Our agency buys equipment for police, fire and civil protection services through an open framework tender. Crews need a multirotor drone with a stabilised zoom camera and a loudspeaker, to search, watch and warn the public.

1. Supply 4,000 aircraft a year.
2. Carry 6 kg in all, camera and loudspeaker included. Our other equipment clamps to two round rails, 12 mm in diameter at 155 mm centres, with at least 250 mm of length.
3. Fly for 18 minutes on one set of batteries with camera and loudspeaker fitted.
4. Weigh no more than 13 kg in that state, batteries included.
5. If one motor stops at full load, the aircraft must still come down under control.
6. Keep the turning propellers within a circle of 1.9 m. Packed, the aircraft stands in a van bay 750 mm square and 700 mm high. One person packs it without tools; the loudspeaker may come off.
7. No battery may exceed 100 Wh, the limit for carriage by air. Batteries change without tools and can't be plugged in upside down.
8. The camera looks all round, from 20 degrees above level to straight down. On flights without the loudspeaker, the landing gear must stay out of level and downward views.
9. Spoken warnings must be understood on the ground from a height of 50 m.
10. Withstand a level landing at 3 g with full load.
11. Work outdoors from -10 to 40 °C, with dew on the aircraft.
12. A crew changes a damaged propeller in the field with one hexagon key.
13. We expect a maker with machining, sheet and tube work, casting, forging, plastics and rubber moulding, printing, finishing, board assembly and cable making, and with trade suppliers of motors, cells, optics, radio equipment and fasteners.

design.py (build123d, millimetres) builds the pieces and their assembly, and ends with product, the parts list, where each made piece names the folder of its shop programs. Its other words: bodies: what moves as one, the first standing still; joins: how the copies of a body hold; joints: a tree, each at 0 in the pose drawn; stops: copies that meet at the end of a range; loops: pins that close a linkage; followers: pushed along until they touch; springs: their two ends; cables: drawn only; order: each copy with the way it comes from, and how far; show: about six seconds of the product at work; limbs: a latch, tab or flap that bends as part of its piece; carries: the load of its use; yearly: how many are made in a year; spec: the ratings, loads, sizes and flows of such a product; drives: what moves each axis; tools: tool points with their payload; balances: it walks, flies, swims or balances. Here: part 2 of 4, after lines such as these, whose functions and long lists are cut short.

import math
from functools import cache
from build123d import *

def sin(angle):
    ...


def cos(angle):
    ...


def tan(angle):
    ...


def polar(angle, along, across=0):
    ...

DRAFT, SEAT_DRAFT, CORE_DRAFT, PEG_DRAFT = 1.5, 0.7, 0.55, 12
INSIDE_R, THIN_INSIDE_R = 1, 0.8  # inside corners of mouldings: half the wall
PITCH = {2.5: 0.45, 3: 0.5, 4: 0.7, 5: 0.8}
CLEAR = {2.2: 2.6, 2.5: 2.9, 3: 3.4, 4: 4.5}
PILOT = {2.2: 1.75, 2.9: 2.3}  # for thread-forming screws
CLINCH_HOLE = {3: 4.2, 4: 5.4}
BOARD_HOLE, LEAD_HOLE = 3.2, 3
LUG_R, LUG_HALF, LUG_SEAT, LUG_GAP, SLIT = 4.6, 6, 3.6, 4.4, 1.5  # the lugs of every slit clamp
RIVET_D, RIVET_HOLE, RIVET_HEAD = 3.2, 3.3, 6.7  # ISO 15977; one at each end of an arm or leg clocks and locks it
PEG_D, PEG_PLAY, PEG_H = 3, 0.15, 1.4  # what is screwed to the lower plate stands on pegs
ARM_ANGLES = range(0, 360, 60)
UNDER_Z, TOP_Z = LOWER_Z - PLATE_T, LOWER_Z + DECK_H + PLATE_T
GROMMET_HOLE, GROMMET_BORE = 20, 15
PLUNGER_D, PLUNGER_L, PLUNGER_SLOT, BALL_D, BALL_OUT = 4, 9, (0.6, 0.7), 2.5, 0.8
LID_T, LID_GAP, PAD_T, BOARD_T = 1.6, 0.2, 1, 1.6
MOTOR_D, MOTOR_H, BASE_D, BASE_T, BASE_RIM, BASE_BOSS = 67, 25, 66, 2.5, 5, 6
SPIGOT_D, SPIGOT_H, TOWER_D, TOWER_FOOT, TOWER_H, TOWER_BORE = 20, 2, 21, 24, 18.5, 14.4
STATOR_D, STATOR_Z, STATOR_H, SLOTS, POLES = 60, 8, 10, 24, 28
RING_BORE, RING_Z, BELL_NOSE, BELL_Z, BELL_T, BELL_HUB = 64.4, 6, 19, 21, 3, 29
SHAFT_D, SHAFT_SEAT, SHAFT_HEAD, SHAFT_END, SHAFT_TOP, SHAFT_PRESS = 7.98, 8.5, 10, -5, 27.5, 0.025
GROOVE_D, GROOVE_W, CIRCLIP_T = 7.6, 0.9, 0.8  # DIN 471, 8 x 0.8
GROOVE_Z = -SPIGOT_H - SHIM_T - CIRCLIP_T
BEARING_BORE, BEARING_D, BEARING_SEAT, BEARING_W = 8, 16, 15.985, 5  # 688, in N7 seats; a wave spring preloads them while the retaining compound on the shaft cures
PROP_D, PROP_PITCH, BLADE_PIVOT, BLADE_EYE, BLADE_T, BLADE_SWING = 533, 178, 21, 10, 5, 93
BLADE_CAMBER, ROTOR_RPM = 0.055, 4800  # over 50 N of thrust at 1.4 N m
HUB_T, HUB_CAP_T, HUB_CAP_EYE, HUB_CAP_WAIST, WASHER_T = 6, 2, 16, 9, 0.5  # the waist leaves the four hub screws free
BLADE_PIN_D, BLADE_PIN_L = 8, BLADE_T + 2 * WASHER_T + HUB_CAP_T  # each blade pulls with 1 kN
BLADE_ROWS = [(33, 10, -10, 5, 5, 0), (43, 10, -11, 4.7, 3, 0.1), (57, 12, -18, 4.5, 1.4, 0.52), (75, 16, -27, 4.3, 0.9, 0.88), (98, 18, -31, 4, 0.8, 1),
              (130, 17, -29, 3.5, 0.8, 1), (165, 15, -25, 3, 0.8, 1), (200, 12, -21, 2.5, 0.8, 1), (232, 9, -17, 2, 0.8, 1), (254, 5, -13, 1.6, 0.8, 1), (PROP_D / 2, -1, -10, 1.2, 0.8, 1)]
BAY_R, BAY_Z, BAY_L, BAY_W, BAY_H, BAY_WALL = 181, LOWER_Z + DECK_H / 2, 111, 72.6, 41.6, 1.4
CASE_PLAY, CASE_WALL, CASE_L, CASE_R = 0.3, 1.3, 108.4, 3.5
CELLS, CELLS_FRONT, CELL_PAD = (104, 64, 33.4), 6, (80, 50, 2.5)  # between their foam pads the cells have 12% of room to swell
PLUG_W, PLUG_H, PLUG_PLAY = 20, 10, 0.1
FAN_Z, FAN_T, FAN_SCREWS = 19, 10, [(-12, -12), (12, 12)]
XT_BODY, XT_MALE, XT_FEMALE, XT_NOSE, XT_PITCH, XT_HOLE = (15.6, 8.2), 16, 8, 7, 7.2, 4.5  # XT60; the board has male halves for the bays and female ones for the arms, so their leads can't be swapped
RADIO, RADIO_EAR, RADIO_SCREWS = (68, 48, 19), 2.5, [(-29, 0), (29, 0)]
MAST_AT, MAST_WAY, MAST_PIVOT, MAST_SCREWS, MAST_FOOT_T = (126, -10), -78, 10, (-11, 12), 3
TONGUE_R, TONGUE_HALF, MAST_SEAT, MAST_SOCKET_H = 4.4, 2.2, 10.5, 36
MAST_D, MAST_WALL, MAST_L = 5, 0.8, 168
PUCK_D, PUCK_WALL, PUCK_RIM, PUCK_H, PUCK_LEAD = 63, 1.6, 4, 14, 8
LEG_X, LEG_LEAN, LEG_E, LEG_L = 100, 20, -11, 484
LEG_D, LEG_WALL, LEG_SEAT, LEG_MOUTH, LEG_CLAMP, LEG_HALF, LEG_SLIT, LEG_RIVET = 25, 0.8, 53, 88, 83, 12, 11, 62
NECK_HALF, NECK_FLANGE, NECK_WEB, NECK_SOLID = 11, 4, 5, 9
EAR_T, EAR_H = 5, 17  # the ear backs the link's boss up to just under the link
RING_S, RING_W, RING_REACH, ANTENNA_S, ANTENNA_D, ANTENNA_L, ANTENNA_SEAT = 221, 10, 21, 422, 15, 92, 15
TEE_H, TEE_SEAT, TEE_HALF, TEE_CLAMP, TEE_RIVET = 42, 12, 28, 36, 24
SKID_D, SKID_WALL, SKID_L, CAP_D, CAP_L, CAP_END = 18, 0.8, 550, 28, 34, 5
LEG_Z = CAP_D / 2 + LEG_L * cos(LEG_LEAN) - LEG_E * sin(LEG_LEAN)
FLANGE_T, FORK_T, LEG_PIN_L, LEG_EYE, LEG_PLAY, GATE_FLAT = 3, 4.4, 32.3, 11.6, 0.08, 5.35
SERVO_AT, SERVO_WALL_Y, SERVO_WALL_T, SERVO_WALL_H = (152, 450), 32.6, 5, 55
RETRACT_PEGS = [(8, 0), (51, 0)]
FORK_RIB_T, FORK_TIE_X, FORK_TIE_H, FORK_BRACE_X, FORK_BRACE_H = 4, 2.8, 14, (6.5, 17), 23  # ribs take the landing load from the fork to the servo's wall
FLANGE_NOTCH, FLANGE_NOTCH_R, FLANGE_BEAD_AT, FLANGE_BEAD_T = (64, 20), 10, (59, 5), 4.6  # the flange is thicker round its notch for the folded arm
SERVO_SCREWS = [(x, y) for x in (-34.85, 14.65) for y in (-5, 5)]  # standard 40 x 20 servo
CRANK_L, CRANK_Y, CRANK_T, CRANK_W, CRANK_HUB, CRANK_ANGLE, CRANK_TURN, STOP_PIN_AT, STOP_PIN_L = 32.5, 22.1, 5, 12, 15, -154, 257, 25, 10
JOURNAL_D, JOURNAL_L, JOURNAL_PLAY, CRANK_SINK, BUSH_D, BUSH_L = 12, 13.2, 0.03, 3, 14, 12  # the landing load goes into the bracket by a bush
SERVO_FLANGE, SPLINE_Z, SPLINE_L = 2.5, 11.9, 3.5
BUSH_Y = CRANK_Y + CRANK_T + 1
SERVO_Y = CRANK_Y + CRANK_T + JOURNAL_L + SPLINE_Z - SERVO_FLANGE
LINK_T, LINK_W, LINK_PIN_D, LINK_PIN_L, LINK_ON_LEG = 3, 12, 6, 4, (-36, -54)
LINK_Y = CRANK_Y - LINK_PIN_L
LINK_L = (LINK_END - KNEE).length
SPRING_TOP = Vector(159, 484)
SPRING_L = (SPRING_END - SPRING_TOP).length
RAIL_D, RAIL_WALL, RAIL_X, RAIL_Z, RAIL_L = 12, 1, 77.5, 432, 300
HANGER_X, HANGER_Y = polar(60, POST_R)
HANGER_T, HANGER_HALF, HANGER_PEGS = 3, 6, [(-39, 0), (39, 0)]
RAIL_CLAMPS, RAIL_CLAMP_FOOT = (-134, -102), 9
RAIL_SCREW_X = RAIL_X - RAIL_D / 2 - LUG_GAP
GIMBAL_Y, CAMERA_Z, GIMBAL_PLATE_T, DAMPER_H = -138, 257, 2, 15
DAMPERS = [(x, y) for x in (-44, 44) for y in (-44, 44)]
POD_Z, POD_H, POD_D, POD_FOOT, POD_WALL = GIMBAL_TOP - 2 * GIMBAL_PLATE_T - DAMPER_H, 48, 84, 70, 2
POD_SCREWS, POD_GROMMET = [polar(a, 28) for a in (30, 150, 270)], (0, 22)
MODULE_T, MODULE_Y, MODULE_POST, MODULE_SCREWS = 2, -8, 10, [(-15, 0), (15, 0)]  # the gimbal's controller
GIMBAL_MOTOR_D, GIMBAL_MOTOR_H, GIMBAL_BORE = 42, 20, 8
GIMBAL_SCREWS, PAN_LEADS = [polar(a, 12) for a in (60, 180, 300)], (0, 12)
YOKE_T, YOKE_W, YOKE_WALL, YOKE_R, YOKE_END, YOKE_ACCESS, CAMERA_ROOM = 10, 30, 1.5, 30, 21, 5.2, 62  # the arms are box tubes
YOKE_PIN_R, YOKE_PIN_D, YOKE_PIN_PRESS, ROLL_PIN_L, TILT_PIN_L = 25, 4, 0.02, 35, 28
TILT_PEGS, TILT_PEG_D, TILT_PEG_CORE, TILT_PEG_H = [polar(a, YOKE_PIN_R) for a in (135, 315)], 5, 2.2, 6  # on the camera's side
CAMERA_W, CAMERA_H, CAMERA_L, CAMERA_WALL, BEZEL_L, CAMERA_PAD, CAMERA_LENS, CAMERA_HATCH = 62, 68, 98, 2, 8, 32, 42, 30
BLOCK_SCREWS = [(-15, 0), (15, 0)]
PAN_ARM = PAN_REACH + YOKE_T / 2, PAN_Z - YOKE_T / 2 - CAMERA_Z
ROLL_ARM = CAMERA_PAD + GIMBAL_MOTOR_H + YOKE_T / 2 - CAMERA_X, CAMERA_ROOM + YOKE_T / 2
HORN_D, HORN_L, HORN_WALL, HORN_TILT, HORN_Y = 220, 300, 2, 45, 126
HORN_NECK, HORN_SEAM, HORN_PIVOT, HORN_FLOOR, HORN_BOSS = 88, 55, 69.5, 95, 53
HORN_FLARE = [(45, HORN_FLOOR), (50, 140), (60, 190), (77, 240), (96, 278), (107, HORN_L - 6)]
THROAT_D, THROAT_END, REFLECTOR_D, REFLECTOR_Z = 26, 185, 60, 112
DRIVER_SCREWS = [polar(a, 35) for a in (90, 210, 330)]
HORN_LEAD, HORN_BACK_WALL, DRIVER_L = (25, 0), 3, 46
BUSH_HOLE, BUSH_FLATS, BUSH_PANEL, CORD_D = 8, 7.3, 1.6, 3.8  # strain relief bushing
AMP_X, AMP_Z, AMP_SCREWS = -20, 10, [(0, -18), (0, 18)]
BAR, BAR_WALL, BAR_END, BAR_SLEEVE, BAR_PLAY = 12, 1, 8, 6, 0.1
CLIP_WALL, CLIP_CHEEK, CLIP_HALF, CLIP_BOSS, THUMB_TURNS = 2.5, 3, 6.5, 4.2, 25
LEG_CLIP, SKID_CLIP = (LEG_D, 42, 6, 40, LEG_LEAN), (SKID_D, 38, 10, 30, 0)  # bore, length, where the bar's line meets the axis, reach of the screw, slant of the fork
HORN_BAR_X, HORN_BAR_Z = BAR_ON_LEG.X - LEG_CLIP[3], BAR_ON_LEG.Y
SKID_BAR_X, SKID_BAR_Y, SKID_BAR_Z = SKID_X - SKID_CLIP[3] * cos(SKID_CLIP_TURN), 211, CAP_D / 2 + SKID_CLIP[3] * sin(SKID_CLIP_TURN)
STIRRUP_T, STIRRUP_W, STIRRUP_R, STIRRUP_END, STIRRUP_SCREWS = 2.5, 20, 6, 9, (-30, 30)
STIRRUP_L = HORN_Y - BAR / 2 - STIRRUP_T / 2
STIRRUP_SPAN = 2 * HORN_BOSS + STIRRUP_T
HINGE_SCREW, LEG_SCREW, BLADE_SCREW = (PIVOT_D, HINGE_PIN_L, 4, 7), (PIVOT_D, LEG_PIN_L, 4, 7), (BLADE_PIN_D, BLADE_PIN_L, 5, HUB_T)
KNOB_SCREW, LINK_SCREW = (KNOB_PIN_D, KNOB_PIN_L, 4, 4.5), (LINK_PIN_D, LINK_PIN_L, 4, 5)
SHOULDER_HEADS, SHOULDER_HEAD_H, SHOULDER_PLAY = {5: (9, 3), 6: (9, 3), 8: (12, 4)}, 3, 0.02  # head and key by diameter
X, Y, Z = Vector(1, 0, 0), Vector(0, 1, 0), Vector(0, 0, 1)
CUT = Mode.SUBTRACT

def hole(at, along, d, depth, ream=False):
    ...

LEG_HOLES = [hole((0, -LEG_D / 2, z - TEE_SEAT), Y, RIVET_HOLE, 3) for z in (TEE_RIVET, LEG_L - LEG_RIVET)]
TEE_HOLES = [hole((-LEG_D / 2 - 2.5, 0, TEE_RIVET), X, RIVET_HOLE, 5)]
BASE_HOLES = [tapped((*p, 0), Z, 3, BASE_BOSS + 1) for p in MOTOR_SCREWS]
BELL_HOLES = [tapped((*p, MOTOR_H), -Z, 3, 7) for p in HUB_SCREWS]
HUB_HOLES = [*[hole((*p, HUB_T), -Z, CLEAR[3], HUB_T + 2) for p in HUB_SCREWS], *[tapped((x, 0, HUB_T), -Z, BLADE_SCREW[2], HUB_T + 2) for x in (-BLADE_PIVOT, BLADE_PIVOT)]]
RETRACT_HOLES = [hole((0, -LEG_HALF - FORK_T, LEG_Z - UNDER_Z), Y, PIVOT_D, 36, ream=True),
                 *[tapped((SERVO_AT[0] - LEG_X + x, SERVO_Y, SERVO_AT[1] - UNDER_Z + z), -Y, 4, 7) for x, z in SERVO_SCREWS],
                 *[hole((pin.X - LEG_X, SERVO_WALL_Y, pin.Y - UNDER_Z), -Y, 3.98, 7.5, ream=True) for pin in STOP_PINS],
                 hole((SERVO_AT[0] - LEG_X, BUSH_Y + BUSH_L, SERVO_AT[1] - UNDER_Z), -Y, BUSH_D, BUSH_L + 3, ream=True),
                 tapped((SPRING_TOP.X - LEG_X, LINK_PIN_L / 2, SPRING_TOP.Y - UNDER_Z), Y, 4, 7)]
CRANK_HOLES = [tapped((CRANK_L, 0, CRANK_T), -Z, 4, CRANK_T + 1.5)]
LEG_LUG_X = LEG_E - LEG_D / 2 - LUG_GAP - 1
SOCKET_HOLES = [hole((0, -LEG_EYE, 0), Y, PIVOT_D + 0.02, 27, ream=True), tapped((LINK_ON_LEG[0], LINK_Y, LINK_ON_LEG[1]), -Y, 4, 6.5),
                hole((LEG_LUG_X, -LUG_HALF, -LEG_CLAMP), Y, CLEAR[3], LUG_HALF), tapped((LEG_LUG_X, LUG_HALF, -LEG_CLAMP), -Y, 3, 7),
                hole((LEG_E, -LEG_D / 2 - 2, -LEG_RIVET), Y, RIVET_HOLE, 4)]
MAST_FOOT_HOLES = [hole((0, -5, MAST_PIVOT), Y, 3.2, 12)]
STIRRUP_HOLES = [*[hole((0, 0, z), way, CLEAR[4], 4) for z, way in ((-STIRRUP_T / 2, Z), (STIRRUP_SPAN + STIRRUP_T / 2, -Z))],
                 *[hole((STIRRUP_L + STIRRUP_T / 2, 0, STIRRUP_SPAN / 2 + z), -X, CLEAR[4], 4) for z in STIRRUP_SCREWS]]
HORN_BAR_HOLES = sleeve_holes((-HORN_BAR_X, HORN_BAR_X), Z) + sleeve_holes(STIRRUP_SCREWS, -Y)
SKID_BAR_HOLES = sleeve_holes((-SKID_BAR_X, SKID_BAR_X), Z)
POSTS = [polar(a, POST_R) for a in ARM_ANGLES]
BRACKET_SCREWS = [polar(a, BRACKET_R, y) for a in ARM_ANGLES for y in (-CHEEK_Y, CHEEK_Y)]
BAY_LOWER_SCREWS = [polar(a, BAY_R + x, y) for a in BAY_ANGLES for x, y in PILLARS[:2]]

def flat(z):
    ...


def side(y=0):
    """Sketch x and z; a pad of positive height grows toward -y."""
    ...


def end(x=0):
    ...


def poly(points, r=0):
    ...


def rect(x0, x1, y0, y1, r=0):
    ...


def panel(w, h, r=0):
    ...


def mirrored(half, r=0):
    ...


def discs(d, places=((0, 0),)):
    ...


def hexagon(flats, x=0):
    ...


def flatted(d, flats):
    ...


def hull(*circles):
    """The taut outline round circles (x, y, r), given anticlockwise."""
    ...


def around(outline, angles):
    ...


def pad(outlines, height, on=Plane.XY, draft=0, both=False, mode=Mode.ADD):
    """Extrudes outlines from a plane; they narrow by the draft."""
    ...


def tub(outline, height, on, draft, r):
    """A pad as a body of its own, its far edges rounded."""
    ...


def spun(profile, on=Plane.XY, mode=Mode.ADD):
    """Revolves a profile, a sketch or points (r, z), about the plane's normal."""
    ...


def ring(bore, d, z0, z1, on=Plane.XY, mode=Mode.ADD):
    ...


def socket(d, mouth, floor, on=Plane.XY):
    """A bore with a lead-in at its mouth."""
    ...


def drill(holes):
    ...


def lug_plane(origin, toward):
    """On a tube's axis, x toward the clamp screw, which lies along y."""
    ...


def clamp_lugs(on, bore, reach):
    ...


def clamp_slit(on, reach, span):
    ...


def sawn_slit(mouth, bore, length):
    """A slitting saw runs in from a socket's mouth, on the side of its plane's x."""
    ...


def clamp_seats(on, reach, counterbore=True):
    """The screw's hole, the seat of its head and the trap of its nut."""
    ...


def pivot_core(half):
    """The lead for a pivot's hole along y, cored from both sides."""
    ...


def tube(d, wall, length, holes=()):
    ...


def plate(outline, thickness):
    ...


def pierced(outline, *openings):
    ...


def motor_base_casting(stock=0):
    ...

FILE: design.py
def make_motor_base():
    with BuildPart() as part:
        add(motor_base_casting())
        socket(BEARING_SEAT, -SPIGOT_H, BEARING_W - SPIGOT_H)
        socket(BEARING_SEAT, TOWER_H, TOWER_H - BEARING_W)
        drill(BASE_HOLES)
    return part.part


def motor_bell_casting(stock=0):
    r, spigot, top, under = MOTOR_D / 2, RING_BORE / 2 - 0.02, BELL_Z + BELL_T, BELL_NOSE + 0.5
    with BuildPart() as part:
        spun([(SHAFT_SEAT / 2 - stock, BELL_NOSE - stock), (5.2, BELL_NOSE - stock), (5.7, under - stock), (BELL_HUB / 2 - 0.3, under - stock), (BELL_HUB / 2 - 0.3, BELL_Z),
              (spigot - 1.7, BELL_Z), (spigot - 1.5, BELL_NOSE), (spigot + stock, BELL_NOSE), (spigot + stock, BELL_Z - stock), (r, BELL_Z - stock), (r, top - 0.5), (r - 0.5, top),
              (BELL_HUB / 2 + 1, top), (BELL_HUB / 2, MOTOR_H), (SHAFT_SEAT / 2 - 1.5 * stock, MOTOR_H)])
        pad(around(mirrored([(17.5, 5), (26, 10.5), (28.5, 4)], 1.8), ARM_ANGLES), -BELL_T - 1, flat(top + 0.5), 3, mode=CUT)
    return part.part


def make_motor_bell():
    with BuildPart() as part:
        add(motor_bell_casting())
        drill(BELL_HOLES)
    return part.part


def shaft_profile():
    r, press, head = SHAFT_D / 2, (SHAFT_SEAT + SHAFT_PRESS) / 2, SHAFT_HEAD / 2
    return [(r - 0.4, SHAFT_END), (r, SHAFT_END + 0.4), (r, BELL_NOSE), (press, BELL_NOSE + 0.7), (press, MOTOR_H), (head, MOTOR_H), (head, SHAFT_TOP)]


def make_motor_shaft():
    with BuildPart() as part:
        spun([(0, SHAFT_END), *shaft_profile(), (0, SHAFT_TOP)])
        ring(GROOVE_D, SHAFT_HEAD, GROOVE_Z, GROOVE_Z + GROOVE_W, mode=CUT)
    return part.part


def hub_outline():
    with BuildSketch() as sketch:
        Circle(BELL_HUB / 2 + 0.5)
        SlotCenterToCenter(2 * BLADE_PIVOT, 17)
        fillet([v for v in sketch.vertices() if 1 < abs(v.Y) and abs(v.X) < BELL_HUB / 2], 6)
        Circle(SHAFT_HEAD / 2 + 0.1, mode=CUT)
    return sketch.sketch


def make_hub_plate():
    with BuildPart() as part:
        pad(hub_outline(), HUB_T)
        drill(HUB_HOLES)
    return part.part


def make_hub_cap():
    pivots = [(-BLADE_PIVOT, 0), (BLADE_PIVOT, 0)]
    with BuildPart() as part:
        with BuildSketch() as sketch:
            Rectangle(2 * BLADE_PIVOT, HUB_CAP_WAIST)
            add(discs(HUB_CAP_EYE, pivots))
            fillet([v for v in sketch.vertices() if 1 < abs(v.Y)], 4)
            add([discs(BLADE_PIN_D + 0.2, pivots), discs(2.8, [(-9, 0), (0, 0), (9, 0)])], mode=CUT)
        extrude(amount=HUB_CAP_T)
    return part.part


def blade_lines(row, hand):
    """Points of a section's back and face, from the leading edge. hand is 1 for a blade that turns anticlockwise, seen from above."""
    radius, lead, trail, thick, land, share = row
    slope, arch = share * PROP_PITCH / (2 * math.pi * radius), share * BLADE_CAMBER * (lead - trail)
    back, face = [], []
    for chord, swell in ((0, 0), (0.04, 0.4), (0.14, 0.82), (0.33, 1), (0.56, 0.82), (0.8, 0.42), (1, 0)):
        y = lead + (trail - lead) * chord
        z = y * slope - 0.3 * (thick - land) + arch * (4 * chord * (1 - chord) - 0.7)
        back.append(Vector(radius - BLADE_PIVOT, hand * y, z + land / 2 + 0.8 * swell * (thick - land)))
        face.append(Vector(radius - BLADE_PIVOT, hand * y, z - land / 2 - 0.2 * swell * (thick - land)))
    return back, face


def blade(hand):
    sections = []
    for row in BLADE_ROWS:
        back, face = blade_lines(row, hand)
        steps = [0, 0.06, 0.17, 0.35, 0.57, 0.8, 1]
        sections.append(Face(Wire([Edge.make_spline(back, parameters=steps), Edge.make_line(back[-1], face[-1]), Edge.make_spline(face, parameters=steps), Edge.make_line(face[0], back[0])])))
    with BuildPart() as part:
        with BuildSketch():
            Circle(BLADE_EYE)
            add(rect(0, BLADE_ROWS[0][0] - BLADE_PIVOT, -BLADE_EYE, BLADE_EYE))
            Circle(BLADE_PIN_D / 2 + 0.1, mode=CUT)
        extrude(amount=BLADE_T / 2, both=True)
        loft(sections)
    return part.part


def make_blade_ccw():
    return blade(1)


def make_blade_cw():
    return blade(-1)


# ---------------------------------------------------------------- Pivots: headed shoulder screws, class 10.9

def shoulder_screw(d, length, thread, tip):
    (head, key), r, pitch = SHOULDER_HEADS[d], (d - SHOULDER_PLAY) / 2, PITCH[thread]
    with BuildPart() as part:
        pad(discs(head), SHOULDER_HEAD_H)
        chamfer(part.edges().group_by(Axis.Z)[-1], 0.3)
        pad(hexagon(key).rotate(Axis.Z, 30), -0.7 * SHOULDER_HEAD_H, flat(SHOULDER_HEAD_H), mode=CUT)
        pad(discs(2 * r), -length)
        pad(discs(thread - 0.65 * pitch), -pitch, flat(-length))
        pad(discs(thread), pitch - tip, flat(-length - pitch))
    return part.part


def make_hinge_screw():
    return shoulder_screw(*HINGE_SCREW)


def make_leg_screw():
    return shoulder_screw(*LEG_SCREW)


def make_blade_screw():
    return shoulder_screw(*BLADE_SCREW)


def make_knob_screw():
    return shoulder_screw(*KNOB_SCREW)


def make_link_screw():
    return shoulder_screw(*LINK_SCREW)


# ---------------------------------------------------------------- Mast

def mast_foot_moulding():
    gap, back = TONGUE_HALF - MAST_PIVOT * tan(CORE_DRAFT) + 0.04, -TONGUE_R + MAST_PIVOT * tan(CORE_DRAFT)
    with BuildPart() as part:
        pad(hull((MAST_SCREWS[0], 0, 5), (MAST_SCREWS[1] + 4, 0, 5)), MAST_FOOT_T, draft=DRAFT)
        pad(mirrored([(-7, 5.2), (5, 5.2), (5, gap), (back, gap)]), MAST_PIVOT + 6, draft=CORE_DRAFT)
        pad(rect(16.5, 19, -3.4, 3.4, 0.6), MAST_PIVOT - 5, draft=DRAFT)  # the folded mast lies on it
        pad(discs(CLEAR[3], [(x, 0) for x in MAST_SCREWS]), MAST_FOOT_T, mode=CUT)
    return part.part


def make_mast_foot():
    with BuildPart() as part:
        add(mast_foot_moulding())
        drill(MAST_FOOT_HOLES)
    return part.part


def make_mast_socket():
    with BuildPart() as part:
        spun([(0, 7.6), (5, 8), (5, MAST_SOCKET_H - 8), (4, MAST_SOCKET_H), (0, MAST_SOCKET_H)])
        pad(hull((0, 0, TONGUE_R), (0, 9, TONGUE_R)), TONGUE_HALF, side(), SEAT_DRAFT, both=True)
        socket(MAST_D + 0.1, MAST_SOCKET_H, MAST_SEAT)
        pad(discs(3.2), 5, side(), both=True, mode=CUT)
    return part.part


def make_mast_rod():
    return tube(MAST_D, MAST_WALL, MAST_L)


def make_puck_base():
    r, step = PUCK_D / 2, PUCK_D / 2 - PUCK_WALL - 0.1
    with BuildPart() as part:
        spun([(0, -12), (4.2, -12), (4.6, 0), (r - 2, 0), (r - 0.1, 2), (r, PUCK_RIM), (step, PUCK_RIM), (step - 0.1, PUCK_RIM + 1.5), (step - 1.1, PUCK_RIM + 1.5), (step - 1.3, PUCK_WALL), (0, PUCK_WALL)])
        pad(discs(MAST_D + 0.26), 12, flat(-12), CORE_DRAFT, mode=CUT)
        pad(discs(4, [(-PUCK_LEAD, 0)]), PUCK_WALL, mode=CUT)
    return part.part


def make_puck_lid():
    with BuildPart() as part:
        for wall, mode in ((0, Mode.ADD), (PUCK_WALL, CUT)):
            r, top = PUCK_D / 2 - wall, PUCK_H - wall
            with BuildSketch(Plane.XZ) as section:
                with BuildLine():
                    Polyline((0, top), (0, PUCK_RIM), (r, PUCK_RIM), (r - 0.3, top - 3))
                    TangentArc((0, top), (r - 0.3, top - 3), tangent=X)
                make_face()
                fillet(section.vertices().sort_by_distance((r, top))[0], 4 - wall)
            revolve(axis=Axis.Z, mode=mode)
    return part.part


# ---------------------------------------------------------------- Landing gear

def bush_core(mode=CUT):
    pad(discs(BUSH_D - 1.2, [(SERVO_AT[0] - LEG_X, SERVO_AT[1] - UNDER_Z)]), BUSH_L + 0.5, side(BUSH_Y + BUSH_L), 2, mode=mode)


def retract_bracket_casting():
    pivot, lug, drop = LEG_Z - UNDER_Z, SPRING_TOP.X - LEG_X, UNDER_Z - SPRING_TOP.Y
    screws = [(x - LEG_X, y) for x, y in POSTS + BRACKET_SCREWS + BAY_LOWER_SCREWS if x > 90 and abs(y) < 20]
    u, w = SERVO_AT[0] - LEG_X, SERVO_AT[1] - UNDER_Z
    posts = [(u + x, w + z) for x, z in SERVO_SCREWS]
    cheek, wall = LEG_HALF + FORK_T / 2, SERVO_WALL_Y - SERVO_WALL_T / 2
    with BuildSketch() as flange:
        add(poly([(-10, -19), (FLANGE_NOTCH[0], -22), FLANGE_NOTCH, (73, 25), (73, SERVO_WALL_Y + 3), (7, SERVO_WALL_Y + 3), (-10, 19)]))
        fillet(flange.vertices().sort_by_distance(FLANGE_NOTCH)[1:], 3)
        fillet(flange.vertices().sort_by_distance(FLANGE_NOTCH)[0], FLANGE_NOTCH_R)
    with BuildSketch() as bead:
        add(flange.sketch)
        add(rect(FLANGE_BEAD_AT[0], 80, FLANGE_BEAD_AT[1], wall), mode=Mode.INTERSECT)
    with BuildPart() as part:
        pad(flange.sketch, -FLANGE_T, draft=DRAFT)
        pad(bead.sketch, -FLANGE_BEAD_T, draft=DRAFT)
        pad(rect(11.5, 72.3, SERVO_WALL_Y - SERVO_WALL_T, SERVO_WALL_Y + 3), -SERVO_WALL_H, draft=SEAT_DRAFT)
        pad(rect(-20, 80, SERVO_WALL_Y, SERVO_WALL_Y + 9), -80, mode=CUT)
        pad(discs(8, posts), SERVO_WALL_Y - SERVO_Y, side(SERVO_WALL_Y), DRAFT)
        pad([rect(x - 1.8, x + 1.8, z, -1, 1) for x, z in posts[::2]], -7, side(SERVO_WALL_Y), 3)
        pad([rect(x - 1.6, x + 1.6, z, 2 * w - z) for x, z in posts[::2]], SERVO_WALL_Y - SERVO_Y, side(SERVO_WALL_Y), DRAFT)
        pad(discs(BUSH_D + 4.6, [(u, w)]), SERVO_WALL_Y - BUSH_Y - BUSH_L, side(SERVO_WALL_Y), DRAFT)
        bush_core()
        pad([rect(-8, 8, way * LEG_HALF, way * (LEG_HALF + FORK_T), 1) for way in (-1, 1)], pivot - 7, draft=SEAT_DRAFT)
        pad([poly([(way * 9, pivot - 2), (way * 3, pivot - 8), (way * 9, pivot - 8)]) for way in (-1, 1)], 20, side(), both=True, mode=CUT)
        pad(rect(FORK_TIE_X, FORK_TIE_X + FORK_RIB_T, -cheek, cheek), -FORK_TIE_H, draft=DRAFT)
        pad(hull((FORK_BRACE_X[0], cheek, FORK_RIB_T / 2), (FORK_BRACE_X[1], wall, FORK_RIB_T / 2)), -FORK_BRACE_H, draft=DRAFT)
        pad(rect(lug - 4, lug + 4, LINK_PIN_L / 2 - drop * tan(SEAT_DRAFT), 7, 0.8), -drop - 4, draft=SEAT_DRAFT)
        pad([discs(CLEAR[3] + 0.3, screws), rect(25, 47, -13, 18, 4)], FLANGE_T, flat(-FLANGE_T), 2, mode=CUT)
        pad(discs(PEG_D, RETRACT_PEGS), PEG_H, draft=PEG_DRAFT)
    return part.part


def make_retract_bracket():
    with BuildPart() as part:
        add(retract_bracket_casting())
        drill(RETRACT_HOLES)
    return part.part


def leg_socket_core():
    r = LEG_D / 2
    return [(0, -LEG_MOUTH), (r + 0.5, -LEG_MOUTH), (r - 0.3, 0.8 - LEG_MOUTH), (r - 1.2, -LEG_SEAT), (r - 4, 4 - LEG_SEAT), (0, 4 - LEG_SEAT)]


def leg_socket_casting():
    axis, r, top = Plane((LEG_E, 0, 0), x_dir=-X, z_dir=Z), LEG_D / 2 + 2, 6.5 - LEG_SEAT
    lugs = lug_plane((LEG_E, 0, -LEG_CLAMP), -X)
    neck = poly([(-5, 0), (LEG_E - 9, -LEG_SEAT - 1), (LEG_E + 8.5, -LEG_SEAT - 1), (5.2, 0)])
    with BuildSketch() as pocket:
        add(neck)
        offset(amount=-NECK_FLANGE)
        add(rect(-30, 30, top + 2, -NECK_SOLID), mode=Mode.INTERSECT)
        fillet(pocket.vertices(), 1.5)
    with BuildPart() as part:
        spun([(0, -LEG_MOUTH), (r, -LEG_MOUTH), (r, 1 - LEG_SEAT), (r - 4, top), (0, top + 0.4)], axis)
        pad(neck, NECK_HALF, side(), DRAFT, both=True)
        for way in (-1, 1):
            pad(pocket.sketch, way * (NECK_HALF - NECK_WEB / 2), side(way * NECK_HALF), 3, mode=CUT)
        pad(discs(11), LEG_EYE, side(), DRAFT, both=True)
        pad(panel(6, 2 * LEG_EYE), 1, flat(GATE_FLAT), mode=CUT)
        ear = hull((*LINK_ON_LEG, EAR_T / 2), (LEG_E - 7, LINK_ON_LEG[1], EAR_T / 2))
        for outline, high in ((ear, EAR_H), (discs(11, [LINK_ON_LEG]), LINK_Y)):
            pad(outline, -high, side(), DRAFT)
        for d, y, depth in ((5, 0, -LINK_Y / 2), (3, LINK_Y, LINK_Y / 2)):
            pad(discs(d, [LINK_ON_LEG]), depth, side(y), 2, mode=CUT)
        clamp_lugs(lugs, LEG_D, LEG_E - LEG_LUG_X)
        spun(leg_socket_core(), axis, CUT)
        pivot_core(LEG_EYE)
    return part.part


def make_leg_socket():
    with BuildPart() as part:
        add(leg_socket_casting())
        pad(discs(LEG_D, [(LEG_E, 0)]), LEG_MOUTH - LEG_SEAT, flat(-LEG_MOUTH), mode=CUT)
        sawn_slit(Plane((LEG_E, 0, -LEG_MOUTH), x_dir=-X, z_dir=Z), LEG_D, LEG_SLIT)
        drill(SOCKET_HOLES)
    return part.part


def spline_points():
    return [polar(k * 360 / 50, 2.95 if k % 2 else 2.65) for k in range(50)]  # the servo's 25 teeth


def servo_arm_casting(stock=0):
    with BuildPart() as part:
        pad(hull((0, 0, CRANK_W / 2), (CRANK_L, 0, CRANK_W / 2)), CRANK_T, draft=SEAT_DRAFT)
        pad(discs(CRANK_HUB), CRANK_T, draft=DRAFT)
        pad(discs(JOURNAL_D - JOURNAL_PLAY + 2 * stock), -JOURNAL_L, draft=DRAFT if stock else 0)
        pad(discs(7.6), -CRANK_SINK, flat(CRANK_T), 3, mode=CUT)  # the link passes over the screw
        pad(discs(4.6), JOURNAL_L, flat(-JOURNAL_L), 2, mode=CUT)
    return part.part


def make_servo_arm():
    with BuildPart() as part:
        add(servo_arm_casting())
        pad(poly(spline_points()), JOURNAL_L, both=True, mode=CUT)
        drill(CRANK_HOLES)
    return part.part


def make_retract_link():
    return plate(pierced(hull((0, 0, LINK_W / 2), (LINK_L, 0, LINK_W / 2)), discs(LINK_PIN_D + 0.1, [(0, 0), (LINK_L, 0)])), LINK_T)


def make_leg_tube():
    return tube(LEG_D, LEG_WALL, LEG_L - LEG_SEAT - TEE_SEAT, LEG_HOLES)


def make_skid_tube():
    return tube(SKID_D, SKID_WALL, SKID_L)


def make_spring_ring():
    lugs = lug_plane((0, 0, 0), X)
    with BuildPart() as part:
        ring(0, LEG_D + 5, -RING_W / 2, RING_W / 2)
        clamp_lugs(lugs, LEG_D, RING_REACH)
        for way in (-1, 1):
            socket(LEG_D, way * RING_W / 2, 0)
        clamp_slit(lugs, RING_REACH, (-RING_W, RING_W))
        clamp_seats(lugs, RING_REACH)
    return part.part


def make_antenna_clamp():
    lugs, reach, half, stem = lug_plane((0, 0, 0), X), LEG_D / 2 + LUG_GAP, ANTENNA_D / 2 + 2.5, Plane((0, 0, 0), x_dir=Z, z_dir=-X)
    with BuildPart() as part:
        ring(0, LEG_D + 4.4, -half, half)
        ring(0, ANTENNA_D + 4.8, 0, ANTENNA_SEAT + 20, stem)
        clamp_lugs(lugs, LEG_D, reach)
        for way in (-1, 1):
            socket(LEG_D, way * half, 0)
        socket(ANTENNA_D + 0.1, ANTENNA_SEAT + 20, ANTENNA_SEAT, stem)
        clamp_slit(lugs, reach, (-half, half))
        clamp_seats(lugs, reach)
        pad(discs(4, [(-ANTENNA_SEAT - 6, 0)]), 12, side(), mode=CUT)  # the coaxial lead's way
    return part.part


def tee_well():
    return [(0, 2), (7.5, 2), (LEG_D / 2 - 1.2, TEE_SEAT), (0, TEE_SEAT)]


def skid_tee_moulding():
    """The skid lies along x, the leg along z."""
    lugs, reach = lug_plane((0, 0, TEE_CLAMP), X), LEG_D / 2 + LUG_GAP
    r, sleeve, axis = LEG_D / 2 + 2.5, SKID_D / 2 + 2.8, Plane((0, 0, 0), x_dir=-Z, z_dir=X)
    with BuildPart() as part:
        spun([(0, -TEE_HALF), (sleeve - 0.8, -TEE_HALF), (sleeve, -17), (sleeve, 17), (sleeve - 0.8, TEE_HALF), (0, TEE_HALF)], axis)
        spun([(0, 0), (sleeve - 1, 0), (r, TEE_SEAT), (r, TEE_H), (0, TEE_H)])
        clamp_lugs(lugs, LEG_D, reach)
        socket(LEG_D, TEE_H, TEE_SEAT)
        spun(tee_well(), mode=CUT)
        for way in (-1, 1):
            socket(SKID_D + 0.1, way * TEE_HALF, 0, axis)
        pad(rect(0, 30, TEE_SEAT + 8, TEE_H), SLIT / 2, side(), both=True, mode=CUT)
        clamp_seats(lugs, reach)
    return part.part


def make_skid_tee():
    with BuildPart() as part:
        add(skid_tee_moulding())
        drill(TEE_HOLES)
    return part.part


def make_skid_cap():
    r = CAP_D / 2
    with BuildPart() as part:
        spun([(0, CAP_END - CAP_L), (r - 3, CAP_END - CAP_L), (r, CAP_END - CAP_L + 8), (r, CAP_END), (0, CAP_END)])
        fillet(part.edges().group_by(Axis.Z)[-1], 4)
        for z in (-14, -7):
            with Locations((0, 0, z)):
                Torus(r + 0.4, 1, mode=CUT)
        socket(0.97 * SKID_D, CAP_END - CAP_L, 0)
    return part.part


# ---------------------------------------------------------------- Rails, gimbal and camera

def make_rail_hanger():
    drop, top = RAIL_Z - UNDER_Z, HANGER_X + 9
    eyes = [(-RAIL_X, drop), (RAIL_X, drop)]
    with BuildSketch() as frame:
        add(poly([(-top, 0), (-RAIL_X - 2, drop - HANGER_T / 2), (RAIL_X + 2, drop - HANGER_T / 2), (top, 0)]))
    with BuildSketch() as opening:
        add(frame.sketch)
        offset(amount=-HANGER_T)
        fillet(opening.vertices(), 2)
    with BuildPart() as part:
        pad(frame.sketch, HANGER_HALF, side(), CORE_DRAFT, both=True)
        for way in (-1, 1):
            pad(opening.sketch, way * HANGER_HALF, side(way * HANGER_HALF), CORE_DRAFT, mode=CUT)
        pad(discs(RAIL_D + 6, eyes), HANGER_HALF + 2, side(), DRAFT, both=True)
        for x, z in eyes:
            for way in (-1, 1):
                socket(RAIL_D + 0.1, way * (HANGER_HALF + 2), 0, Plane((x, 0, z), z_dir=Y))
        pad(discs(PEG_D + 0.2, HANGER_PEGS), PEG_H + 0.5, flat(-0.5), PEG_DRAFT)
        screws = [(-HANGER_X, 0), (HANGER_X, 0)]
        pad(discs(CLEAR[3] + 0.2, screws), -HANGER_T - 1, mode=CUT)
        pad(discs(7, screws), HANGER_T, flat(drop), both=True, mode=CUT)  # the driver's way
    return part.part


def make_rail():
    return tube(RAIL_D, RAIL_WALL, RAIL_L)


def make_rail_clamp():
    lugs, reach = lug_plane((0, 0, 0), X), RAIL_D / 2 + LUG_GAP
    with BuildPart() as part:
        ring(0, RAIL_D + 5, -RING_W / 2, RING_W / 2)
        clamp_lugs(lugs, RAIL_D, reach)
        pad(discs(2 * LUG_R - 0.6, [(reach, 0)]), RAIL_CLAMP_FOOT, lugs, DRAFT)
        for way in (-1, 1):
            socket(RAIL_D, way * RING_W / 2, 0)
        clamp_slit(lugs, reach, (-RING_W, RING_W))
        clamp_seats(lugs, reach, counterbore=False)
    return part.part


def make_gimbal_plate():
    screws = [(x, y - GIMBAL_Y) for x in (-RAIL_SCREW_X, RAIL_SCREW_X) for y in RAIL_CLAMPS]
    outline = poly([(-54, -54), (54, -54), (75, -6), (75, 54), (-75, 54), (-75, -6)], 8)
    return plate(pierced(outline, panel(72, 72, 20), discs(CLEAR[3], screws), discs(CLEAR[4], DAMPERS)), GIMBAL_PLATE_T)


def make_damper_plate():
    outline = poly([polar(a, *p) for a in range(45, 360, 90) for p in ((38, -24), (72, -9), (72, 9), (38, 24))], 6)
    return plate(pierced(outline, discs(GROMMET_HOLE, [POD_GROMMET]), discs(CLEAR[3], POD_SCREWS + [(x, MODULE_Y) for x, _ in MODULE_SCREWS]), discs(CLEAR[4], DAMPERS)), GIMBAL_PLATE_T)


def pod_body(wall=0):
    with BuildPart() as part:
        spun([(0, wall - POD_H), (POD_FOOT / 2 - wall, wall - POD_H), (POD_D / 2 - wall, 0), (0, 0)])
        fillet(part.edges().filter_by(GeomType.CIRCLE).sort_by(Axis.Z)[0], 3 - wall)
    return part.part


def make_gimbal_pod():
    with BuildPart() as part:
        add(pod_body())
        add(pod_body(POD_WALL), mode=CUT)
        pad(discs(6.8, POD_SCREWS), POD_H - 1, flat(1 - POD_H), CORE_DRAFT)
        pad(discs(PILOT[2.9] + 0.1, POD_SCREWS), -12, draft=CORE_DRAFT, mode=CUT)
        pad(discs(3.6, POD_SCREWS), POD_H - 14, flat(-POD_H), CORE_DRAFT, mode=CUT)
        pad(motor_face(), POD_WALL, Plane((0, 0, -POD_H), x_dir=Y, z_dir=Z), mode=CUT)
        pad(discs(5, [PAN_LEADS]), POD_WALL, flat(-POD_H), mode=CUT)
    return part.part


def motor_face():
    return [discs(GIMBAL_BORE), discs(CLEAR[2.5], GIMBAL_SCREWS)]


def yoke_holes(reach, drop):
    """At each motor: the cable's way and the screws' holes in the near wall, the driver's way in the far one. The stop pin goes through both."""
    holes = [hole((reach + YOKE_T / 2, 0, drop - YOKE_PIN_R), -X, YOKE_PIN_D - YOKE_PIN_PRESS, YOKE_T + 2, ream=True)]
    for seat in (Plane((0, 0, -YOKE_T / 2), x_dir=X, z_dir=Z), Plane((reach - YOKE_T / 2, 0, drop), x_dir=-Z, z_dir=X)):
        holes.append(hole(seat.origin, seat.z_dir, GIMBAL_BORE, 3))
        for p in GIMBAL_SCREWS:
            holes += [hole(seat.from_local_coords(p), seat.z_dir, CLEAR[2.5], 3), hole(seat.from_local_coords((*p, YOKE_T)), -seat.z_dir, YOKE_ACCESS, 3)]
    return holes

def yoke(reach, drop):
    with BuildPart() as part:
        with BuildLine(Plane.XZ) as path:
            FilletPolyline((-YOKE_END, 0), (reach, 0), (reach, drop + YOKE_END), radius=YOKE_R)
        with BuildSketch(end(-YOKE_END)):
            RectangleRounded(YOKE_W, YOKE_T, 2)
            RectangleRounded(YOKE_W - 2 * YOKE_WALL, YOKE_T - 2 * YOKE_WALL, 2 - YOKE_WALL, mode=CUT)
        sweep(path=path.line)
        drill(yoke_holes(reach, drop))
    return part.part


def make_pan_arm():
    return yoke(*PAN_ARM)


def make_roll_arm():
    return yoke(*ROLL_ARM)


def camera_body(wall=0):
    """The camera looks along z; x is its tilt axis."""
    with BuildPart() as part:
        pad(panel(CAMERA_W - 2 * wall, CAMERA_H - 2 * wall, 10 - wall), BEZEL_L + wall - CAMERA_L, flat(CAMERA_L / 2 - BEZEL_L), CORE_DRAFT)
        fillet(part.edges().group_by(Axis.Z)[0], 4 - wall)
    return part.part


def make_camera_shell():
    with BuildPart() as part:
        add(camera_body())
        for way, d in ((-1, GIMBAL_MOTOR_D), (1, CAMERA_HATCH + 8)):
            pad(discs(d), way * 2.5, end(way * (CAMERA_PAD - 2.5)), 10)
        pad(discs(TILT_PEG_D, TILT_PEGS), -TILT_PEG_H - 2.5, end(2.5 - CAMERA_PAD), DRAFT)
        pad(discs(TILT_PEG_CORE, TILT_PEGS), TILT_PEG_H + 1, end(-CAMERA_PAD - TILT_PEG_H), DRAFT, mode=CUT)
        add(camera_body(CAMERA_WALL), mode=CUT)
        pad(motor_face(), -CAMERA_PAD, end(), mode=CUT)
        pad(discs(CAMERA_HATCH), CAMERA_PAD, end(), mode=CUT)  # the driver's way to the motor's screws
        pad(discs(CLEAR[2.5], BLOCK_SCREWS), CAMERA_WALL, flat(-CAMERA_L / 2), mode=CUT)
    return part.part


def make_camera_bezel():
    with BuildPart() as part:
        pad(panel(CAMERA_W, CAMERA_H, 10), BEZEL_L, draft=3)
        fillet(part.edges().group_by(Axis.Z)[-1], 2.5)
        pad(panel(CAMERA_W - 2 * CAMERA_WALL - 0.2, CAMERA_H - 2 * CAMERA_WALL - 0.2, 8), -1.5, draft=3)
        add(tub(panel(CAMERA_W - 6.4, CAMERA_H - 6.4, 7), BEZEL_L + 1.5 - CAMERA_WALL, flat(-1.5), DRAFT, INSIDE_R), mode=CUT)
        pad(discs(CAMERA_LENS + 0.6), BEZEL_L, mode=CUT)
    return part.part


# ---------------------------------------------------------------- Horn

def make_horn_bell():
    r, neck, floor = HORN_D / 2, HORN_NECK / 2, HORN_FLOOR + HORN_WALL
    inner = [(HORN_FLARE[0][0] - HORN_WALL + 0.2, floor), *[(u - HORN_WALL, z + 0.6) for u, z in HORN_FLARE[1:-1]], (r - 2.2, HORN_L - 2)]
    throat = THROAT_D / 2
    with BuildPart() as part:
        with BuildSketch(Plane.YZ) as section:
            with BuildLine():
                Spline(*HORN_FLARE)
                Polyline(HORN_FLARE[-1], (r - 0.1, HORN_L - 4), (r, HORN_L), (r - 2, HORN_L), inner[-1])
                Spline(*inner)
                Polyline(inner[0], (throat + HORN_WALL, floor), (throat + HORN_WALL - 1, THROAT_END), (throat - 1, THROAT_END), (throat, HORN_FLOOR),
                         (neck - HORN_WALL - 0.1, HORN_FLOOR), (neck - HORN_WALL + 0.3, HORN_SEAM), (neck, HORN_SEAM), HORN_FLARE[0])
            make_face()
            corners = [inner[0], (throat + HORN_WALL, floor), (neck - HORN_WALL, HORN_FLOOR)]
            fillet([section.vertices().sort_by_distance(corner)[0] for corner in corners], INSIDE_R)
        revolve(axis=Axis.Z)
        for way in (-1, 1):
            pad(discs(11.5, [(0, HORN_PIVOT)]), way * (HORN_BOSS - neck + 1), end(way * (neck - 1)), DRAFT)
            pad(discs(5, [(0, HORN_PIVOT)]), -way * 9, end(way * HORN_BOSS), mode=CUT)  # for M4 heat-set inserts
        pad(discs(CLEAR[3], DRIVER_SCREWS), HORN_WALL, flat(HORN_FLOOR), mode=CUT)
    return part.part


def make_horn_reflector():  # turns the sound back round the throat
    floor = HORN_FLOOR + HORN_WALL - REFLECTOR_Z
    with BuildPart() as part:
        pad([hull((x, y, 1), (x * 0.82, y * 0.82, 1)) for x, y in DRIVER_SCREWS], 7, draft=SEAT_DRAFT)
        for wall, mode in ((0, Mode.ADD), (HORN_WALL, CUT)):
            r = REFLECTOR_D / 2 - wall
            with BuildSketch(Plane.XZ):
                with BuildLine():
                    cone = Line((r, 0), (r - 7, 85))
                    Spline(cone @ 1, (0, 115 - wall), tangents=(cone % 1, -X))
                    Polyline((0, 115 - wall), (0, 0), (r, 0))
                make_face()
            revolve(axis=Axis.Z, mode=mode)
        for height in (floor, 7):
            pad(discs(6.6, DRIVER_SCREWS), height, draft=SEAT_DRAFT)
        for height in (floor, 7):
            pad(discs(PILOT[2.9] + 0.1, DRIVER_SCREWS), -0.85 * height, flat(height), CORE_DRAFT, mode=CUT)
    return part.part


def horn_back_body(wall=0):
    with BuildPart() as part:
        pad(discs(HORN_NECK - 2 * wall), wall - HORN_SEAM, flat(HORN_SEAM), DRAFT)
        fillet(part.edges().filter_by(GeomType.CIRCLE).sort_by(Axis.Z)[0], 8 - wall)
    return part.part


def make_horn_back():
    wall, lip = HORN_BACK_WALL, HORN_NECK / 2 - HORN_WALL - 0.1
    with BuildPart() as part:
        add(horn_back_body())
        add(horn_back_body(wall), mode=CUT)
        ring(HORN_NECK - 2 * wall, 2 * lip, HORN_SEAM, HORN_SEAM + 2.5)
        well, bosses = HORN_FLOOR - DRIVER_L, [(AMP_X, y) for _, y in AMP_SCREWS]
        pad(discs(13.5), well, draft=SEAT_DRAFT)  # one screw in this well holds it to the driver
        pad(discs(9.5), well - wall, draft=SEAT_DRAFT, mode=CUT)
        pad(discs(CLEAR[4]), well, mode=CUT)
        pad(discs(6, bosses), AMP_Z - wall, flat(wall), DRAFT)
        pad(discs(PILOT[2.9], bosses), -8.2, flat(AMP_Z), CORE_DRAFT, mode=CUT)
        seat = Plane((*HORN_LEAD, 0))
        pad(discs(12), BUSH_PANEL - wall, seat.offset(wall), 10, mode=CUT)
        pad(flatted(BUSH_HOLE, BUSH_FLATS), wall, seat, mode=CUT)
    return part.part


def make_horn_stirrup():
    with BuildPart() as part:
        with BuildLine(Plane.XZ) as path:
            FilletPolyline((-STIRRUP_END, 0), (STIRRUP_L, 0), (STIRRUP_L, STIRRUP_SPAN), (-STIRRUP_END, STIRRUP_SPAN), radius=STIRRUP_R)
        with BuildSketch(end(-STIRRUP_END)):
            Rectangle(STIRRUP_W, STIRRUP_T)
        sweep(path=path.line)
        drill(STIRRUP_HOLES)
    return part.part


def cross_bar(half, holes):
    with BuildPart() as part:
        pad(pierced(panel(BAR, BAR, 2), panel(BAR - 2 * BAR_WALL, BAR - 2 * BAR_WALL, 2 - BAR_WALL)), half + BAR_END, end(), both=True)
        drill(holes)
    return part.part


def make_horn_bar():
    return cross_bar(HORN_BAR_X, HORN_BAR_HOLES)


def make_skid_bar():
    return cross_bar(SKID_BAR_X, SKID_BAR_HOLES)


def fork_plane(meet, reach, slant):
    """In the middle of a bar's end, z along its thumb screw, x toward the tube."""
    return Plane((-reach * cos(slant), 0, meet + reach * sin(slant)), x_dir=(cos(slant), 0, -sin(slant)), z_dir=(sin(slant), 0, cos(slant)))


def clip_holes(d, length, *fork):
    on, gap = fork_plane(*fork), BAR / 2 + BAR_PLAY
    return [hole(on.offset(gap + CLIP_CHEEK).origin, -on.z_dir, 4.2, CLIP_CHEEK + 2), hole(on.offset(-gap - CLIP_BOSS).origin, on.z_dir, 5, CLIP_BOSS + 2)]  # for an M4 heat-set insert


def clip_slit(length):
    return length - 19, length


def clip_moulding(d, length, meet, reach, slant):
    """A closed collar along z, pinched on its tube, with a fork that a bar is screwed into. Its form is."""
    fork, gap = fork_plane(meet, reach, slant), BAR / 2 + BAR_PLAY
    on, lugs = Plane(fork.origin, x_dir=fork.x_dir, z_dir=-Y), lug_plane((0, 0, length - 6), -X)
    with BuildPart() as part:
        for way, boss in ((1, CLIP_CHEEK), (-1, CLIP_BOSS)):
            root = reach - (d / 2 - 1) / cos(slant) - way * (gap + CLIP_CHEEK / 2) * tan(slant)
            pad([rect(-6, root, way * gap, way * (gap + CLIP_CHEEK), 1), rect(-5, 5, way * gap, way * (gap + boss), 1)], CLIP_HALF, on, CORE_DRAFT, both=True)
        back = BAR_END + (0.3 if slant else 2.2)
        pad(rect(back, back + CLIP_WALL, -gap - 1, gap + 1), CLIP_HALF, on, CORE_DRAFT, both=True)
        ring(0, d + 2 * CLIP_WALL, 0, length)
        clamp_lugs(lugs, d, d / 2 + LUG_GAP)
        for mouth in (0, length):
            socket(d, mouth, length / 2)
        pad(rect(-d / 2 - LUG_GAP - LUG_R - 1, 0, *clip_slit(length)), SLIT / 2, side(), both=True, mode=CUT)
        clamp_seats(lugs, d / 2 + LUG_GAP)
    return part.part


def clip(*sizes):
    with BuildPart() as part:
        add(clip_moulding(*sizes))
        drill(clip_holes(*sizes))
    return part.part


def make_leg_clip():
    return clip(*LEG_CLIP)


def make_skid_clip():
    return clip(*SKID_CLIP)


# ---------------------------------------------------------------- Bought parts

def shank(d, length):
    return [(0, -length), (0.38 * d, -length), (d / 2, 0.12 * d - length), (d / 2, 0)]


def make_cap_screw(d, length):
    head, key = {3: (5.5, 2.5), 4: (7, 3)}[d]
    with BuildPart() as part:
        spun([*shank(d, length), (head / 2, 0), (head / 2, 0.9 * d), (head / 2 - 0.1 * d, d), (0, d)])
        pad(hexagon(key), -0.55 * d, flat(d), mode=CUT)
    return part.part


def domed_screw(stem, head, rim, high, crown):
    with BuildSketch() as section:
        with BuildLine():
            Polyline((crown, high), (0, high), *stem, (head / 2, 0), (head / 2, rim))
            RadiusArc((crown, high), (head / 2, rim), 0.55 * head)
        make_face()
    return section.sketch


def make_button_screw(d, length):
    head, key = {2.5: (4.7, 1.5), 3: (5.7, 2), 4: (7.6, 2.5)}[d]
    with BuildPart() as part:
        spun(domed_screw(shank(d, length), head, 0.1 * d, 0.55 * d, 0.62 * key))
        pad(hexagon(key), -0.35 * d, flat(0.55 * d), mode=CUT)
    return part.part


def make_tapping_screw(d, length):
    with BuildPart() as part:
        spun(domed_screw([(0, -length), (0.1 * d, -length), (d / 2, 0.8 * d - length), (d / 2, 0)], 1.9 * d, 0.48 * d, 0.83 * d, 0.62 * d))
        pad([panel(d, 0.22 * d), panel(0.22 * d, d)], -0.45 * d, flat(0.83 * d), mode=CUT)
    return part.part


def make_thumb_screw():
    with BuildPart() as part:
        spun([*shank(4, 20), (4, 0), (4, 6), (7.6, 6), (8, 6.4), (8, 9.1), (7.6, 9.5), (0, 9.5)])
    return part.part


def make_rivet(grip):  # drawn set, in one with its mandrel
    r = RIVET_D / 2
    with BuildPart() as part:
        spun([(0, -grip - 4.4), (r - 0.2, -grip - 4.4), (r + 0.1, -grip - 3.2), (r + 0.7, -grip - 1.2), (r + 0.5, -grip - 0.2), (r, -grip - 0.1), (r, 0),
              (RIVET_HEAD / 2, 0), (RIVET_HEAD / 2, 0.45), (2.2, 1.05), (1, 1.3), (1, 0.4), (0, 0.4)])
    return part.part


def make_plunger():
    r = BALL_D / 2
    lip = 0.12 * r
    mouth = math.sqrt(r * r - (r - BALL_OUT - lip) ** 2) + 0.02
    with BuildPart() as body:
        with Locations((0, 0, -PLUNGER_L / 2)):
            Cylinder(PLUNGER_D / 2, PLUNGER_L)
        chamfer(body.edges().filter_by(GeomType.CIRCLE), 0.08 * PLUNGER_D)
        with Locations((0, 0, -lip / 2)):
            Cylinder(mouth, lip, mode=CUT)  # rolled in, keeps the ball
        with Locations((0, 0, -lip - 0.3 * PLUNGER_L)):
            Cylinder(r + 0.05, 0.6 * PLUNGER_L, mode=CUT)  # room for the spring
        with Locations((0, 0, PLUNGER_SLOT[1] / 2 - PLUNGER_L)):
            Box(2 * PLUNGER_D, *PLUNGER_SLOT, mode=CUT)
    return body.part


def make_plunger_ball():
    with BuildPart() as part:
        with Locations((0, 0, BALL_OUT - BALL_D / 2)):
            Sphere(BALL_D / 2)
    return part.part


def make_nut(d, locking=False):
    flats, high = {3: (5.5, 2.4), 4: (7, 3.2)}[d]
    with BuildPart() as part:
        pad(hexagon(flats), high)
        if locking:
            pad(discs(0.94 * flats), d + 1 - high, flat(high), 14)
        pad(discs(d), d + 1, mode=CUT)
    return part.part


def make_clinch_nut(d):
    body, high = {3: (6.3, 1.5), 4: (7.9, 2)}[d]
    with BuildPart() as part:
        ring(d, body, 0, high)
        ring(d, CLINCH_HOLE[d], -0.9, 0)
    return part.part


def make_sleeve(bore, d, z0, z1):
    """A washer, spacer, insert or bearing ring."""
    with BuildPart() as part:
        ring(bore, d, z0, z1)
    return part.part


def make_standoff(length):
    return plate(pierced(hexagon(5.5), discs(3)), length)


def make_circlip():
    with BuildSketch() as sketch:
        with Locations((-0.3, 0)):
            Circle(5)
        add(discs(3, [(5.3, -1.9), (5.3, 1.9)]))
        add([discs(GROOVE_D), discs(1.2, [(5.5, -1.9), (5.5, 1.9)]), rect(0, 8, -0.45, 0.45)], mode=CUT)
    return plate(sketch.sketch, CIRCLIP_T)


def make_grommet(sheet):
    r, bore = GROMMET_HOLE / 2, GROMMET_BORE / 2
    with BuildPart() as part:
        spun([(bore, -2), (r + 2, -2), (r + 2.5, 0), (r, 0), (r, sheet), (r + 2.5, sheet), (r + 2, sheet + 2), (bore, sheet + 2)])
    return part.part


def make_stator():
    with BuildPart() as part:
        with BuildSketch(flat(STATOR_Z)):
            Circle(20)
            add(around(mirrored([(19, 1.3), (28.8, 1.3), (29, 3), (31, 3)]), range(0, 360, 360 // SLOTS)))
            Circle(STATOR_D / 2, mode=Mode.INTERSECT)
            add([discs(TOWER_D + 0.04), discs(5, [polar(a, 15) for a in ARM_ANGLES])], mode=CUT)
        extrude(amount=STATOR_H)
    return part.part


def make_windings():
    slots = range(0, 360, 360 // SLOTS)
    with BuildPart() as part:
        pad(around(mirrored([(20.4, 2.4), (28.4, 3.3)]), slots), STATOR_H + 4, flat(STATOR_Z - 2))
        pad(around(rect(20, 29, -1.3, 1.3), slots), STATOR_H, flat(STATOR_Z), mode=CUT)
        ring(41.6, 44, STATOR_Z - 2, STATOR_Z - 0.8)  # the coils' links
    return part.part


def make_magnet_ring():
    with BuildPart() as part:
        ring(RING_BORE, MOTOR_D, RING_Z, BELL_Z)
        pad(around(rect(STATOR_D / 2 + 0.3, RING_BORE / 2 + 0.2, -2.7, 2.7), [k * 360 / POLES for k in range(POLES)]), STATOR_H, flat(STATOR_Z))
    return part.part


def make_thermal_pad():
    return plate(panel(40, 40, 5), PAD_T)


def make_cells():
    length, width, high = CELLS
    with BuildPart() as part:
        pad([rect(-width / 2, width / 2, high * (k / 6 - 0.5), high * ((k + 1) / 6 - 0.5), 1) for k in range(6)], -length, end(CELLS_FRONT))
    return part.part


def make_foam(length, width, thickness):
    return plate(panel(length, width, 1), thickness)


def xt_nose(play=0):
    """The chamfers at one end let a plug in one way round only."""
    u, v = (size / 2 - 0.8 + play for size in XT_BODY)
    return mirrored([(-u, v / 2), (v / 2 - u, v), (u, v)])


def xt_half(face, way, male):
    """The body lies that way from the face where the halves meet; the male half shrouds the female's nose."""
    pad(panel(*XT_BODY, 0.8), way * (XT_MALE if male else XT_FEMALE), face)
    if male:
        pad(xt_nose(0.02), way * (XT_NOSE + 0.2), face, mode=CUT)
    else:
        pad(xt_nose(), -way * XT_NOSE, face)


def make_xt_socket(male):
    with BuildPart() as part:
        xt_half(flat(XT_MALE if male else XT_FEMALE), -1, male)
        pad(discs(XT_HOLE - 0.1, [(-XT_PITCH / 2, 0), (XT_PITCH / 2, 0)]), -BOARD_T - 1.5)
    return part.part


def make_xt_plug(male):
    with BuildPart() as part:
        xt_half(flat(XT_FEMALE if male else XT_MALE), 1, male)
    return part.part


def make_bay_plug():
    floor = BAY_WALL - BAY_L
    with BuildPart() as part:
        pad(panel(PLUG_W - PLUG_PLAY, PLUG_H - PLUG_PLAY), -0.8, end(floor))
        pad(panel(PLUG_W - 3.6, PLUG_H - PLUG_PLAY), -6, end(floor))
        wing = [(floor - 6, -2), (floor - 6, -0.6), (0.1 - BAY_L, 0.6), (0.1 - BAY_L, -0.1), (floor - 5.2, -1.1), (floor - 5.2, -2)]
        pad([poly([(x, way * (PLUG_W / 2 + y)) for x, y in wing]) for way in (-1, 1)], 3, both=True)  # they spring out behind the wall
        pad(panel(PLUG_W + 6, PLUG_H + 6, 1), 1, end(floor))
        pad([rect(y - 0.4, y + 0.4, -3, 3) for y in (-6, -3, 0, 3, 6)], 8, end(floor))
        pad([rect(y - 0.4, y + 0.4, -3, 3) for y in (-6, 6)], -10, end(floor))  # solder tails
    return part.part


def make_battery_socket():
    with BuildPart() as part:
        pad(panel(PLUG_W - PLUG_PLAY, PLUG_H - PLUG_PLAY), 7.5, end(-CASE_L))
        pad(panel(PLUG_W + 6, PLUG_H + 6, 1), 1, end(CASE_WALL - CASE_L))
        pad([rect(y - 0.4, y + 0.4, -3.3, 3.3) for y in (-6, -3, 0, 3, 6)], 7, end(-CASE_L), mode=CUT)
    return part.part


def make_fan_frame():
    with BuildPart() as part:
        pad(pierced(panel(30, 30, 2.5), discs(27.6), discs(3.2, [(x, y) for x in (-12, 12) for y in (-12, 12)])), FAN_T)
        pad([discs(16), *around(rect(0, 14.5, -1, 1), (30, 150, 270))], 1.8)
        pad(discs(6), 7)
    return part.part


def make_fan_rotor():
    with BuildPart() as part:
        pad(discs(16), 7, flat(2.3))
        for k in range(7):
            out = Vector(polar(k * 360 / 7, 1))
            pad(panel(7.5, 0.7).rotate(Axis.Z, 45), 6.2, Plane(out * 6.8 + Z * 5.8, x_dir=Z.cross(out), z_dir=out))
        pad(discs(6.1), 7.05, mode=CUT)
    return part.part


def make_radio():
    w, h, high = RADIO
    with BuildPart() as part:
        pad(pierced(panel(w, h, 4), discs(CLEAR[3], RADIO_SCREWS)), high)
        pad([rect(-22, 22, y - 1, y + 1) for y in range(-18, 19, 4)], -2, flat(high), mode=CUT)
        pad([hull((x, y, 4), (2 * x, y, 4)) for x, y in RADIO_SCREWS], high, flat(RADIO_EAR), mode=CUT)
    return part.part


def make_module(w, h, high, screws=()):
    """A bought board with its shield, patch or heat sink."""
    with BuildPart() as part:
        pad(panel(w, h, 3), MODULE_T)
        pad(panel(0.65 * w, 0.65 * h, 1), high)
        if screws:
            pad(discs(BOARD_HOLE, screws), MODULE_T, mode=CUT)
    return part.part


def make_servo_case():
    with BuildPart() as part:
        pad(rect(-30.3, 10.1, -10, 10, 1), 36.7, flat(-26.7))
        pad(pierced(rect(-37.35, 17.15, -10, 10, 1.6), discs(4.4, SERVO_SCREWS)), SERVO_FLANGE)
        pad([discs(13), discs(10, [(-8, 0)])], 1.6, flat(10))
        pad(discs(6), 2, flat(9.6), mode=CUT)
        for z in (-17.5, 4.9):
            pad(pierced(rect(-31, 11, -11, 11), rect(-30, 9.8, -9.7, 9.7)), 0.3, flat(z), mode=CUT)
    return part.part


def make_servo_output():
    with BuildPart() as part:
        pad(discs(5.9), 2.3, flat(9.6))
        pad(poly(spline_points()), SPLINE_L, flat(SPLINE_Z))
        pad(discs(3), -5.2, flat(15.4), mode=CUT)
    return part.part


def make_leg_spring():
    """Eye to eye along x: a long tail, then the coils."""
    wire, eye, loop, coils = 0.7, 3.15, 3.6, 120
    top, low = loop - wire / 2 - LINK_PIN_D / 2, SPRING_L - (eye - wire / 2 - 1.5)
    with BuildPart() as part:
        for x, r in ((top, loop), (low, eye)):
            with Locations((x, 0, 0)):
                Torus(r, wire / 2, rotation=(0, 0, 90))
        ring(0, wire, top + loop, low - eye, end())
        ring(0, 2 * eye + wire, low - 8 - coils, low - 8, end())
        for k in range(1, coils // 2):
            ring(2 * eye - wire, 9, low - 8.6 - 2 * k, low - 7.4 - 2 * k, end(), CUT)
    return part.part


def make_antenna():
    with BuildPart() as part:
        pad(discs(ANTENNA_D), ANTENNA_L)
        fillet(part.edges().group_by(Axis.Z)[-1], 3)
        ring(ANTENNA_D - 1, ANTENNA_D + 1, ANTENNA_L - 22, ANTENNA_L - 21, mode=CUT)
    return part.part


def make_rail_cap():
    with BuildPart() as part:
        pad(discs(RAIL_D + 4), 12, flat(-9))
        fillet(part.edges().group_by(Axis.Z)[-1], 2.5)
        pad(discs(0.97 * RAIL_D), -9, mode=CUT)
    return part.part
